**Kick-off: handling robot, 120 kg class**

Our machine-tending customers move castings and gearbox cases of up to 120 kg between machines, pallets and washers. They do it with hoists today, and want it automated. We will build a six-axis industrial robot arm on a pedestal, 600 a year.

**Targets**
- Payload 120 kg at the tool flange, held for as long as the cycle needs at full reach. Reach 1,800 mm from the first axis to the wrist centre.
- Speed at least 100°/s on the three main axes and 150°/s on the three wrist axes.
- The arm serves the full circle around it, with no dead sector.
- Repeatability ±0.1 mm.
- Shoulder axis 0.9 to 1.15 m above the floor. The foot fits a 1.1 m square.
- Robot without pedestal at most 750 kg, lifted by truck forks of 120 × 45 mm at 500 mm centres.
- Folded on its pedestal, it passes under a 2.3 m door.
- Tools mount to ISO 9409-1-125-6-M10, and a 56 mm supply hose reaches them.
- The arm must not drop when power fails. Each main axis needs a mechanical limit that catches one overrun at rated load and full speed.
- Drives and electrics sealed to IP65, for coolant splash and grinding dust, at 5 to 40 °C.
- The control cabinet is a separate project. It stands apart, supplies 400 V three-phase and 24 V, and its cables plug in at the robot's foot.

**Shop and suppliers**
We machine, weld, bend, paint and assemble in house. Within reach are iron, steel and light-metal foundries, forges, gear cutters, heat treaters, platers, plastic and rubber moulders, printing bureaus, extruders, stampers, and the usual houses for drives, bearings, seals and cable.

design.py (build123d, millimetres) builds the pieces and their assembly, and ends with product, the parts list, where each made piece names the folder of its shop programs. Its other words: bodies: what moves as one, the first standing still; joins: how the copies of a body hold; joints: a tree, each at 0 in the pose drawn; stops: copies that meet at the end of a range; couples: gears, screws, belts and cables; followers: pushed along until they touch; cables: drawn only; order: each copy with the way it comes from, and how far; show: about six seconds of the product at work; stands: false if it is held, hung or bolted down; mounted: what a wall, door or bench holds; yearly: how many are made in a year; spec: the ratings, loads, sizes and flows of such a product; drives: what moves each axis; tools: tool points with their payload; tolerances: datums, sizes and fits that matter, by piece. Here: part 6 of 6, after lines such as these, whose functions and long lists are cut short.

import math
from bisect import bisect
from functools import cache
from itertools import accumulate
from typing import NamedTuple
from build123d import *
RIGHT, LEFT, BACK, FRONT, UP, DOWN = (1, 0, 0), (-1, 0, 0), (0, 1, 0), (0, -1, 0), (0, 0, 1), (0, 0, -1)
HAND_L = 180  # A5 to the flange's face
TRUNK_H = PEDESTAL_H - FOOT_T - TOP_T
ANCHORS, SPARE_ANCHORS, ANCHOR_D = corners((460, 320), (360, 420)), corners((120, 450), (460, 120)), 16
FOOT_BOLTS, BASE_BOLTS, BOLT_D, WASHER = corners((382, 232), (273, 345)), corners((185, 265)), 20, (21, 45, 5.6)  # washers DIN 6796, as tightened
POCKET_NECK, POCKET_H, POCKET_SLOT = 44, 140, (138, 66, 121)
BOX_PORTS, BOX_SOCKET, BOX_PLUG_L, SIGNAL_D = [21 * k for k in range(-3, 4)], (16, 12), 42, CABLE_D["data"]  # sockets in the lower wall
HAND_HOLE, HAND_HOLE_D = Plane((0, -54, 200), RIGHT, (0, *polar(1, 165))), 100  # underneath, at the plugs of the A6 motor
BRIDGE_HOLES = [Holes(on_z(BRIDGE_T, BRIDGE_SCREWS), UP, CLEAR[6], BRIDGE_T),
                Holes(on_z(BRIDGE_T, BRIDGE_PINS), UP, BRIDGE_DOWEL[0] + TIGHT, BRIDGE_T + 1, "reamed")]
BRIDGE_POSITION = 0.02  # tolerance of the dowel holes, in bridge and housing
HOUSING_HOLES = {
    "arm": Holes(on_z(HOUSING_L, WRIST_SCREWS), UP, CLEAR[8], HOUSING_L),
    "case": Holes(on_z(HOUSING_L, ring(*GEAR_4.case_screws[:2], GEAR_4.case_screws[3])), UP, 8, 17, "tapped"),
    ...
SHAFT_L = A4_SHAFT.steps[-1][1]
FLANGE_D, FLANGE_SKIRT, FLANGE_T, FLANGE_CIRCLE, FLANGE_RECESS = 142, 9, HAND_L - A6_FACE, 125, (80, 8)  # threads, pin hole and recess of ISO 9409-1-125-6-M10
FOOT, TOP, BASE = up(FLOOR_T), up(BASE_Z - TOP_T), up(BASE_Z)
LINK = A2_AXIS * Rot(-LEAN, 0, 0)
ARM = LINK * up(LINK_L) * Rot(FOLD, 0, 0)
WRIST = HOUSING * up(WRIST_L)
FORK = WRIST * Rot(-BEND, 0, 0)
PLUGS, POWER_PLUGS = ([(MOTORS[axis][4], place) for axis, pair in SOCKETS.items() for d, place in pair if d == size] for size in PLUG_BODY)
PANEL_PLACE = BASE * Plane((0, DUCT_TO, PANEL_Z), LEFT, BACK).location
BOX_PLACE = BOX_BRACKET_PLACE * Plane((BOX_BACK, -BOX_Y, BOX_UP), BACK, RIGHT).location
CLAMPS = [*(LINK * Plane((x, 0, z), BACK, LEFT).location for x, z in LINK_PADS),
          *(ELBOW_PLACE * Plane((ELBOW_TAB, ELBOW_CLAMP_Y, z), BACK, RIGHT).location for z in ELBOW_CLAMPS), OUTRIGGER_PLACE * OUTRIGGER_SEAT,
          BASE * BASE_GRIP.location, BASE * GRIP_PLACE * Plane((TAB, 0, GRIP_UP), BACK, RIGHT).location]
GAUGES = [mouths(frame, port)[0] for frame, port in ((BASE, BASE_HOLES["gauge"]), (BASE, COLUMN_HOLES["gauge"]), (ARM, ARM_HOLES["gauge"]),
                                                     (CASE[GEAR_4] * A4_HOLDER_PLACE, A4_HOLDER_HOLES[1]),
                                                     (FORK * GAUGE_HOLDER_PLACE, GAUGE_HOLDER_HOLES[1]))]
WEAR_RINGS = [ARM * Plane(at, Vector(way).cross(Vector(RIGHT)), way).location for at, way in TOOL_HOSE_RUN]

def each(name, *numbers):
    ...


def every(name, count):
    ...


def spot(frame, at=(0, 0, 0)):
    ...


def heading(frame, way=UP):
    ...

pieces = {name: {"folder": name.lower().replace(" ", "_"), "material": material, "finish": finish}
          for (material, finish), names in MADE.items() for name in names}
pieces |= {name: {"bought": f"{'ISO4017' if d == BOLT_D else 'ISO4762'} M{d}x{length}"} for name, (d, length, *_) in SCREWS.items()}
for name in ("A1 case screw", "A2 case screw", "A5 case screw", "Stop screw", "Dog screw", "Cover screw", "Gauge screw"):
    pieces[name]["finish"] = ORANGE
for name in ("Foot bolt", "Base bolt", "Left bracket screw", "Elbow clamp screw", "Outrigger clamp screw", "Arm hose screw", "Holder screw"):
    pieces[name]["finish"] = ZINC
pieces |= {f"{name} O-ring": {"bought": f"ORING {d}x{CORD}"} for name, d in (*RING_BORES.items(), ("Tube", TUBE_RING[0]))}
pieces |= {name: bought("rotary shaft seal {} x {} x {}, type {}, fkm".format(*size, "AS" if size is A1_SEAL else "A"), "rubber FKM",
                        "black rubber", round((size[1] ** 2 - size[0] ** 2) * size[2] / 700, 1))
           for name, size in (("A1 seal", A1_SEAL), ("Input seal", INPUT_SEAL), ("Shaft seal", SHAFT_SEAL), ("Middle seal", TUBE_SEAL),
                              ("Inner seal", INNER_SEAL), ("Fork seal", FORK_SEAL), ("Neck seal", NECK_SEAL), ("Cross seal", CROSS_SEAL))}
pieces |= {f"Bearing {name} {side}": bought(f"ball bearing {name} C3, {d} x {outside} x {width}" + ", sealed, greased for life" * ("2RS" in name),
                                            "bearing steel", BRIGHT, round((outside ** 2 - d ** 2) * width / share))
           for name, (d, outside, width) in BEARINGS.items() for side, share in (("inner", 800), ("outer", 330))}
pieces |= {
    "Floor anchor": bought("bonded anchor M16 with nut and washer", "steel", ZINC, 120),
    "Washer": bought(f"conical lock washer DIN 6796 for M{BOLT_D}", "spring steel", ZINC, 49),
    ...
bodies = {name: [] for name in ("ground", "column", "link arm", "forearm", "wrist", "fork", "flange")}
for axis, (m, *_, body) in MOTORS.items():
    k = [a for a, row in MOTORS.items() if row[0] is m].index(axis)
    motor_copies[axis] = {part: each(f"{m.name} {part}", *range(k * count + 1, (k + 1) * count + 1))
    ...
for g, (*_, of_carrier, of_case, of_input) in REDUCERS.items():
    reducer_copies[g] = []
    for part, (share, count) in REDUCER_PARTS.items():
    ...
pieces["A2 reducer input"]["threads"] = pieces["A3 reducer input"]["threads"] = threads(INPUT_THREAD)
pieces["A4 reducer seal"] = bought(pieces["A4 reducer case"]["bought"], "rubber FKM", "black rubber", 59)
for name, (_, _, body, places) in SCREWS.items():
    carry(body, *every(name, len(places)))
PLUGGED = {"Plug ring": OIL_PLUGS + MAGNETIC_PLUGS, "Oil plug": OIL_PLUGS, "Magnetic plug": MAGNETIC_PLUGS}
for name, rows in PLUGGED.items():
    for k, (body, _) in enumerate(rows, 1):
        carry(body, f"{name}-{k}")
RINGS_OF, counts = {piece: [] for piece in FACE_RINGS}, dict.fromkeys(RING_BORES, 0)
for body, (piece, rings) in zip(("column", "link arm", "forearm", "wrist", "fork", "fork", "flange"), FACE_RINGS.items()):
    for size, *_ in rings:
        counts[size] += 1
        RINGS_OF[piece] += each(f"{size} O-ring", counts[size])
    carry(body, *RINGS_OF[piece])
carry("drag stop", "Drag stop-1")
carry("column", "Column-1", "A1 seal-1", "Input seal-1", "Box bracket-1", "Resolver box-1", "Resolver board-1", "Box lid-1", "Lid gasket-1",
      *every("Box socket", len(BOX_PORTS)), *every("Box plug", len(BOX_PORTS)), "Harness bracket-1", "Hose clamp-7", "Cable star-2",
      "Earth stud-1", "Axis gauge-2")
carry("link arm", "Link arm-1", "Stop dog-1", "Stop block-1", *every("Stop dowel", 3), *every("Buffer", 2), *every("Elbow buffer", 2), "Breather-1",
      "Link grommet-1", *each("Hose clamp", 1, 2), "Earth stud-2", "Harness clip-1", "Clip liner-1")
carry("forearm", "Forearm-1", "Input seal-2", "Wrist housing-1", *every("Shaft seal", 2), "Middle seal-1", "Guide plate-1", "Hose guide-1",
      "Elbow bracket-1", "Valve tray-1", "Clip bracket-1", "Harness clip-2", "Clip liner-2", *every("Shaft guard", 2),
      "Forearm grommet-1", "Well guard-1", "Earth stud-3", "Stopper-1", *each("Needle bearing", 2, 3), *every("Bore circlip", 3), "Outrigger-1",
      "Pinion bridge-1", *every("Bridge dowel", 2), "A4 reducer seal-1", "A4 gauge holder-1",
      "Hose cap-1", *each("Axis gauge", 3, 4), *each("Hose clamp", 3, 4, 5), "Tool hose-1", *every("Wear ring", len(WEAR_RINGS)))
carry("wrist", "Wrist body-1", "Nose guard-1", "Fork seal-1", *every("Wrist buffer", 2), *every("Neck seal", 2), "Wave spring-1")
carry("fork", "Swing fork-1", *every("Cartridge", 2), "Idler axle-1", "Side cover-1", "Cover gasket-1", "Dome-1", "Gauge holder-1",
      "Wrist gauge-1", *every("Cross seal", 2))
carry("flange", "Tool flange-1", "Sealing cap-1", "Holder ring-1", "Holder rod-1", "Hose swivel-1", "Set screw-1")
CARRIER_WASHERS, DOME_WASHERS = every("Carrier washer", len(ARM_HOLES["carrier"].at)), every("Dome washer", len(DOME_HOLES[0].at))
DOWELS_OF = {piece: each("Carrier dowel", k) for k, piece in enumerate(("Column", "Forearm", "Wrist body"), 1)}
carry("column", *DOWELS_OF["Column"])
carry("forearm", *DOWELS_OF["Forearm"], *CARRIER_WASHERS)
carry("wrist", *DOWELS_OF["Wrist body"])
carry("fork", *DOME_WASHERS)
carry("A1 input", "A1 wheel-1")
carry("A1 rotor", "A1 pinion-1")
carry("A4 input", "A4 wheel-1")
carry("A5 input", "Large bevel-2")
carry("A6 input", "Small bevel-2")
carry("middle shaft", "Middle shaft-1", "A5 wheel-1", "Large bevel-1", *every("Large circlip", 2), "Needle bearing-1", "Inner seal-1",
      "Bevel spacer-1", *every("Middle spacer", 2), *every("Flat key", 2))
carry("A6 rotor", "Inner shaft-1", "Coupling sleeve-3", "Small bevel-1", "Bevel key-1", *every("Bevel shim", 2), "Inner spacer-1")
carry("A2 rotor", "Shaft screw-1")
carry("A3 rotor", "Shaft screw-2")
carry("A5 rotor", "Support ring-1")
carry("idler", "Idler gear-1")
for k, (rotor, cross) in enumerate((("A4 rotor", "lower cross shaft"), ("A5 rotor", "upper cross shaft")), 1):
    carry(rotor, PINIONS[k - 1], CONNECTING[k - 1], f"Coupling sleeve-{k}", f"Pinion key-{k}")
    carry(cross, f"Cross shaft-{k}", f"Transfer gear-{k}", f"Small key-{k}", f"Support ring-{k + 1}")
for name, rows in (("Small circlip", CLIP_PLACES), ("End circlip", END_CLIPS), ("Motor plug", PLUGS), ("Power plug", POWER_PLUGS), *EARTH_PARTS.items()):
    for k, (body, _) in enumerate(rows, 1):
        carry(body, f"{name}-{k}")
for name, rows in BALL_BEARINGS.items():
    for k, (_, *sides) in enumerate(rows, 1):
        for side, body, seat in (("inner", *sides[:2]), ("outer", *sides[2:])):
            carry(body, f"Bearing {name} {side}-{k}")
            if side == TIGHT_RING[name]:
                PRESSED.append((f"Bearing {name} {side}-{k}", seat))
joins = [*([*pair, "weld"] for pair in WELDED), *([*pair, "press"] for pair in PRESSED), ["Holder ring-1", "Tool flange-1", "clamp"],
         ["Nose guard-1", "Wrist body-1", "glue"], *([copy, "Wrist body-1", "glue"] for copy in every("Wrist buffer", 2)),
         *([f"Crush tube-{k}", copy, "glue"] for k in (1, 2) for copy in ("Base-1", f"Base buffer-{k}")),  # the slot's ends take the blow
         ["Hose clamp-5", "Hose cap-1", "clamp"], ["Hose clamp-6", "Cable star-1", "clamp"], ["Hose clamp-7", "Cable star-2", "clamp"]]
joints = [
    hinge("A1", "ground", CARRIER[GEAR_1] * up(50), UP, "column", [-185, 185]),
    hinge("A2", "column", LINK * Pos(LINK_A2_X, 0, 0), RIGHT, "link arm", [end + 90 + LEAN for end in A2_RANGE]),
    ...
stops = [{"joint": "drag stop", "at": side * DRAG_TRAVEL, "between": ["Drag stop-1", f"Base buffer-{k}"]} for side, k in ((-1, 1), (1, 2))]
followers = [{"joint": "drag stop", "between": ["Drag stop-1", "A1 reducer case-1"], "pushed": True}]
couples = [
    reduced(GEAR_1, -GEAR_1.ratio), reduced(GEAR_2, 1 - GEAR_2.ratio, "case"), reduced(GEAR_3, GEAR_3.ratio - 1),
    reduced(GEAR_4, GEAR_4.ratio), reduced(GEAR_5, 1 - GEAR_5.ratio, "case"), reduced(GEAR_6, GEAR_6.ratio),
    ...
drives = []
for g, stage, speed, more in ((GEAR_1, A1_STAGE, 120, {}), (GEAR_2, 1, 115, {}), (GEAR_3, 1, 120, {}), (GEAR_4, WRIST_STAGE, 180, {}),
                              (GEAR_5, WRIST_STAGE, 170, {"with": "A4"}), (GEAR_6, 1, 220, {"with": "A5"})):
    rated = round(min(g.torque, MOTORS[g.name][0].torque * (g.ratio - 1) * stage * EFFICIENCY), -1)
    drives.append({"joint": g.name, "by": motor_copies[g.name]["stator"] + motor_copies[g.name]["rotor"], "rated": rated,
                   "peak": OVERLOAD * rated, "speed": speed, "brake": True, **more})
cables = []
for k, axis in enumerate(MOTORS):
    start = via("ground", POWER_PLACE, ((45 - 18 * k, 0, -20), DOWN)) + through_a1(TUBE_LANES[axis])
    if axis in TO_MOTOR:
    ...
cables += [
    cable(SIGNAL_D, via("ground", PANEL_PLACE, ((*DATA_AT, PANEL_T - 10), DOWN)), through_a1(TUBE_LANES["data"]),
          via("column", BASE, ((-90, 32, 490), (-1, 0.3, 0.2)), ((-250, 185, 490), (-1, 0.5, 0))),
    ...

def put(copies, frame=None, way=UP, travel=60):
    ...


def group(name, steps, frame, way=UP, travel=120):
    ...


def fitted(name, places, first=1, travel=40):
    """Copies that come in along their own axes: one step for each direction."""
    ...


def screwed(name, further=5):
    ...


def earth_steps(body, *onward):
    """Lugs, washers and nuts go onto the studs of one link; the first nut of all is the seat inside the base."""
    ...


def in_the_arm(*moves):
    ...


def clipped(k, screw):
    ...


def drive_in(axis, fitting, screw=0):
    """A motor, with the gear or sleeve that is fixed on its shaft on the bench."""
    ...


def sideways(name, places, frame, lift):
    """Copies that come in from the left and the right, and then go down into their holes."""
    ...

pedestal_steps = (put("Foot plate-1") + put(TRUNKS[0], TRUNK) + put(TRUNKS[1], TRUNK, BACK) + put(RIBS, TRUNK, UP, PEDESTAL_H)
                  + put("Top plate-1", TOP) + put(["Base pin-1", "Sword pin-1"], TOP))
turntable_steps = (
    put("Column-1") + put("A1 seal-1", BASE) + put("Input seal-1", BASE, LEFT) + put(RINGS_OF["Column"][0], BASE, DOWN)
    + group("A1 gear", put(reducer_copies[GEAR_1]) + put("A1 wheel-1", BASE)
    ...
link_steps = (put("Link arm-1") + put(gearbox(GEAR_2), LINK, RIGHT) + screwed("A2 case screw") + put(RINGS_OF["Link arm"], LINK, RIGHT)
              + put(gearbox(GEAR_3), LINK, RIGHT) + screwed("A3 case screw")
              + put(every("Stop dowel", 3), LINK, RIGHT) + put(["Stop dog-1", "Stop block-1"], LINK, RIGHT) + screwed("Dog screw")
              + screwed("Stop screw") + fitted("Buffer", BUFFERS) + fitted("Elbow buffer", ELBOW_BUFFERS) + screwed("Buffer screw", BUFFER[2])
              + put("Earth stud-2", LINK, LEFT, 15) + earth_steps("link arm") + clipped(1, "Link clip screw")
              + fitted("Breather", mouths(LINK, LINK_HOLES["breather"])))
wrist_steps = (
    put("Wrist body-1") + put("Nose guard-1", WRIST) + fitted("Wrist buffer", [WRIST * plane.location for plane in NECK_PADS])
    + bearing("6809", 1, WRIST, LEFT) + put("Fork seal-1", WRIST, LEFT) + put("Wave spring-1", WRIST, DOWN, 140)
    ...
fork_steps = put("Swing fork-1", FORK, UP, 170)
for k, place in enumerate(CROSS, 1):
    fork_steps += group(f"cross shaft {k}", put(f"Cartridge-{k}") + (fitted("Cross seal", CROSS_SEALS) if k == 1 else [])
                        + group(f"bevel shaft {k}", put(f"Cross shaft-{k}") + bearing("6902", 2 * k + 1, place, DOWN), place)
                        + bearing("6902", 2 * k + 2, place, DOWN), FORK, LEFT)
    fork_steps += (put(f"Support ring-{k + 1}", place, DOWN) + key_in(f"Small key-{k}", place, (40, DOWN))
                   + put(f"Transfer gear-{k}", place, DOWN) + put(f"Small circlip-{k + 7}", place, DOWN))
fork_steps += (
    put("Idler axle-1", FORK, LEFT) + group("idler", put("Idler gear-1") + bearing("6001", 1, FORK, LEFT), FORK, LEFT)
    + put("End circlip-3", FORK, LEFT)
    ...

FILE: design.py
box_steps = (put("Resolver box-1") + put("Box bracket-1", BOX_PLACE, DOWN) + screwed("Box screw") + put("Resolver board-1", BOX_PLACE)
             + screwed("Board screw") + put(every("Box socket", len(BOX_PORTS)), BOX_PLACE, FRONT)
             + put("Lid gasket-1", BOX_PLACE) + put("Box lid-1", BOX_PLACE) + screwed("Lid screw"))
dress_steps = (
    put("Guide plate-1", ARM, BACK) + put(["Hose guide-1", "Tool hose-1"], ARM, BACK) + screwed("Guide screw")
    + put("Elbow bracket-1", ARM, LEFT, 20) + screwed("Left bracket screw")
    + put(["Valve tray-1", "Outrigger-1"], ARM, RIGHT) + screwed("Right bracket screw") + fitted("Hose clamp", CLAMPS[:5])
    + screwed("Link clamp screw") + screwed("Elbow clamp screw") + screwed("Outrigger clamp screw") + put("Hose cap-1", CLAMPS[4], FRONT)
    + screwed("Link hose screw") + screwed("Arm hose screw") + [{"put": every("Wear ring", len(WEAR_RINGS)), "along": "Tool hose-1"}]
    + put("Holder rod-1", FORK, FRONT) + screwed("Rod screw")
    + put("Hose swivel-1", FORK, RIGHT, 120) + put("Set screw-1", FORK, BACK))

order = (
    put("Floor plate-1") + put(every("Floor anchor", len(ANCHORS)), FOOT) + group("pedestal", pedestal_steps, FOOT)
    + [step for name in ("Washer", "Foot bolt") for step in sideways(name, FOOT_BOLTS, FOOT, TRUNK_H - 30)]
    + group("turntable", turntable_steps, BASE) + put(each("Washer", 9, 10, 11, 12), BASE) + screwed("Base bolt")
    + put(RINGS_OF["Column"][1], BASE) + drive_in("A1", "A1 pinion-1") + screwed("A1 motor screw")
    + group("resolver box", box_steps, BASE) + screwed("Box bracket screw") + put("Earth stud-1", BASE) + earth_steps("column")
    + put([RINGS_OF["Column"][2], *DOWELS_OF["Column"]], BASE, LEFT) + group("link arm", link_steps, LINK, LEFT, 50) + screwed("A2 carrier screw")
    + drive_in("A2", "A2 reducer input-1", 1) + screwed("A2 motor screw")
    + group("forearm", put("Forearm-1") + put(["Input seal-2", *RINGS_OF["Forearm"], *DOWELS_OF["Forearm"]], ARM, LEFT)
            + put("Earth stud-3", ARM, RIGHT, 200) + earth_steps("forearm", *in_the_arm((40, DOWN), (200, RIGHT)))
            + [{"put": every("Shaft guard", 2), "path": in_the_arm((30, UP), (25, FRONT), (SHAFT_L, UP))}]
            + put("Clip bracket-1", ARM, LEFT) + screwed("Clip bracket screw") + clipped(2, "Arm clip screw"),
            ARM, RIGHT) + put(CARRIER_WASHERS, ARM, RIGHT, 200) + screwed("A3 carrier screw")
    + drive_in("A3", "A3 reducer input-1", 2) + screwed("A3 motor screw")
    + group("wrist", wrist_steps, WRIST, UP, SHAFT_L) + sideways("Wrist screw", HOUSING_HOLES["arm"].at, WRIST, 160)
    + [{"put": each("Motor plug", 8, 9), "path": [[24 * v for v in heading(ARM, DOWN)], [200 * v for v in heading(ARM, HAND_HOLE.z_dir)]]}]
    + put("Stopper-1", ARM, HAND_HOLE.z_dir, 25)
    + drive_in("A4", "Coupling sleeve-1") + drive_in("A5", "Coupling sleeve-2") + screwed("Wrist motor screw") + fork_steps
    + group("connector panel", put("Connector panel-1") + put(["Motor cable socket-1", "Data socket-1"], PANEL_PLACE)
            + screwed("Socket screw"), PANEL_PLACE)
    + screwed("Panel screw") + put("Link grommet-1", LINK, LEFT) + put("Forearm grommet-1", ARM, LEFT, 25)
    + put("Well guard-1", ARM, RIGHT, 80)
    + fitted("Motor plug", [place for _, place in PLUGS[:7]], travel=15) + fitted("Power plug", [place for _, place in POWER_PLUGS], travel=15)
    + put(every("Box plug", len(BOX_PORTS)), BOX_PLACE, FRONT, 20) + fitted("Axis gauge", GAUGES[:3])
    + [step for name, rows in PLUGGED.items() for step in fitted(name, [place for _, place in rows], travel=14)]
    + dress_steps + put(every("Fork pocket", 2), BASE, UP, 20) + screwed("Pocket screw", POCKET_H))

tolerances = {piece: {"features": [{"at": [round(v, 2) for v in Vector(at) - Vector(holes.way) * holes.depth / 2], "d": holes.d,
                                    "position": BRIDGE_POSITION} for at in holes.at]}
              for piece, holes in (("Pinion bridge", BRIDGE_HOLES[1]), ("Wrist housing", HOUSING_HOLES["dowels"]))}
ROBOT_KG, PEDESTAL_KG, FLOOR_KG = 680, 310, 153
product = {
    "name": "Six-axis industrial robot, 120 kg, on a pedestal", "yearly": 600,
    "pieces": pieces, "bodies": bodies, "joins": joins, "joints": joints, "couples": couples, "drives": drives, "cables": cables,
    "stops": stops, "followers": followers, "order": order, "tolerances": tolerances,
    "tools": [{"on": "Tool flange-1", "at": spot(FORK, (0, 0, HAND_L)), "payload_kg": 120}],
    "stands": False, "mounted": ["Floor plate-1", *every("Floor anchor", len(ANCHORS))],
    "spec": {"grams": 1000 * (ROBOT_KG + PEDESTAL_KG + FLOOR_KG), "mates": [["Tool flange-1", f"PCD {FLANGE_CIRCLE}"]]},
    "show": [
        {"move": {"A2": 30, "A3": -66, "A5": 125}, "seconds": 1.2},
        {"move": {"A1": 60, "A2": 70, "A3": -70, "A5": 180, "A6": 45}, "seconds": 1.2},
        {"move": {"A2": 35, "A3": -85, "A4": 60, "A5": 150}, "seconds": 0.9},
        {"move": {"A1": -70, "A4": -45, "A6": -45}, "seconds": 1.5},
        {"move": {"A2": 75, "A3": -80, "A4": 0, "A5": 184}, "seconds": 1},
        {"move": {"A1": 0, "A2": 0, "A3": 0, "A5": 0, "A6": 0}, "seconds": 1.6}]}
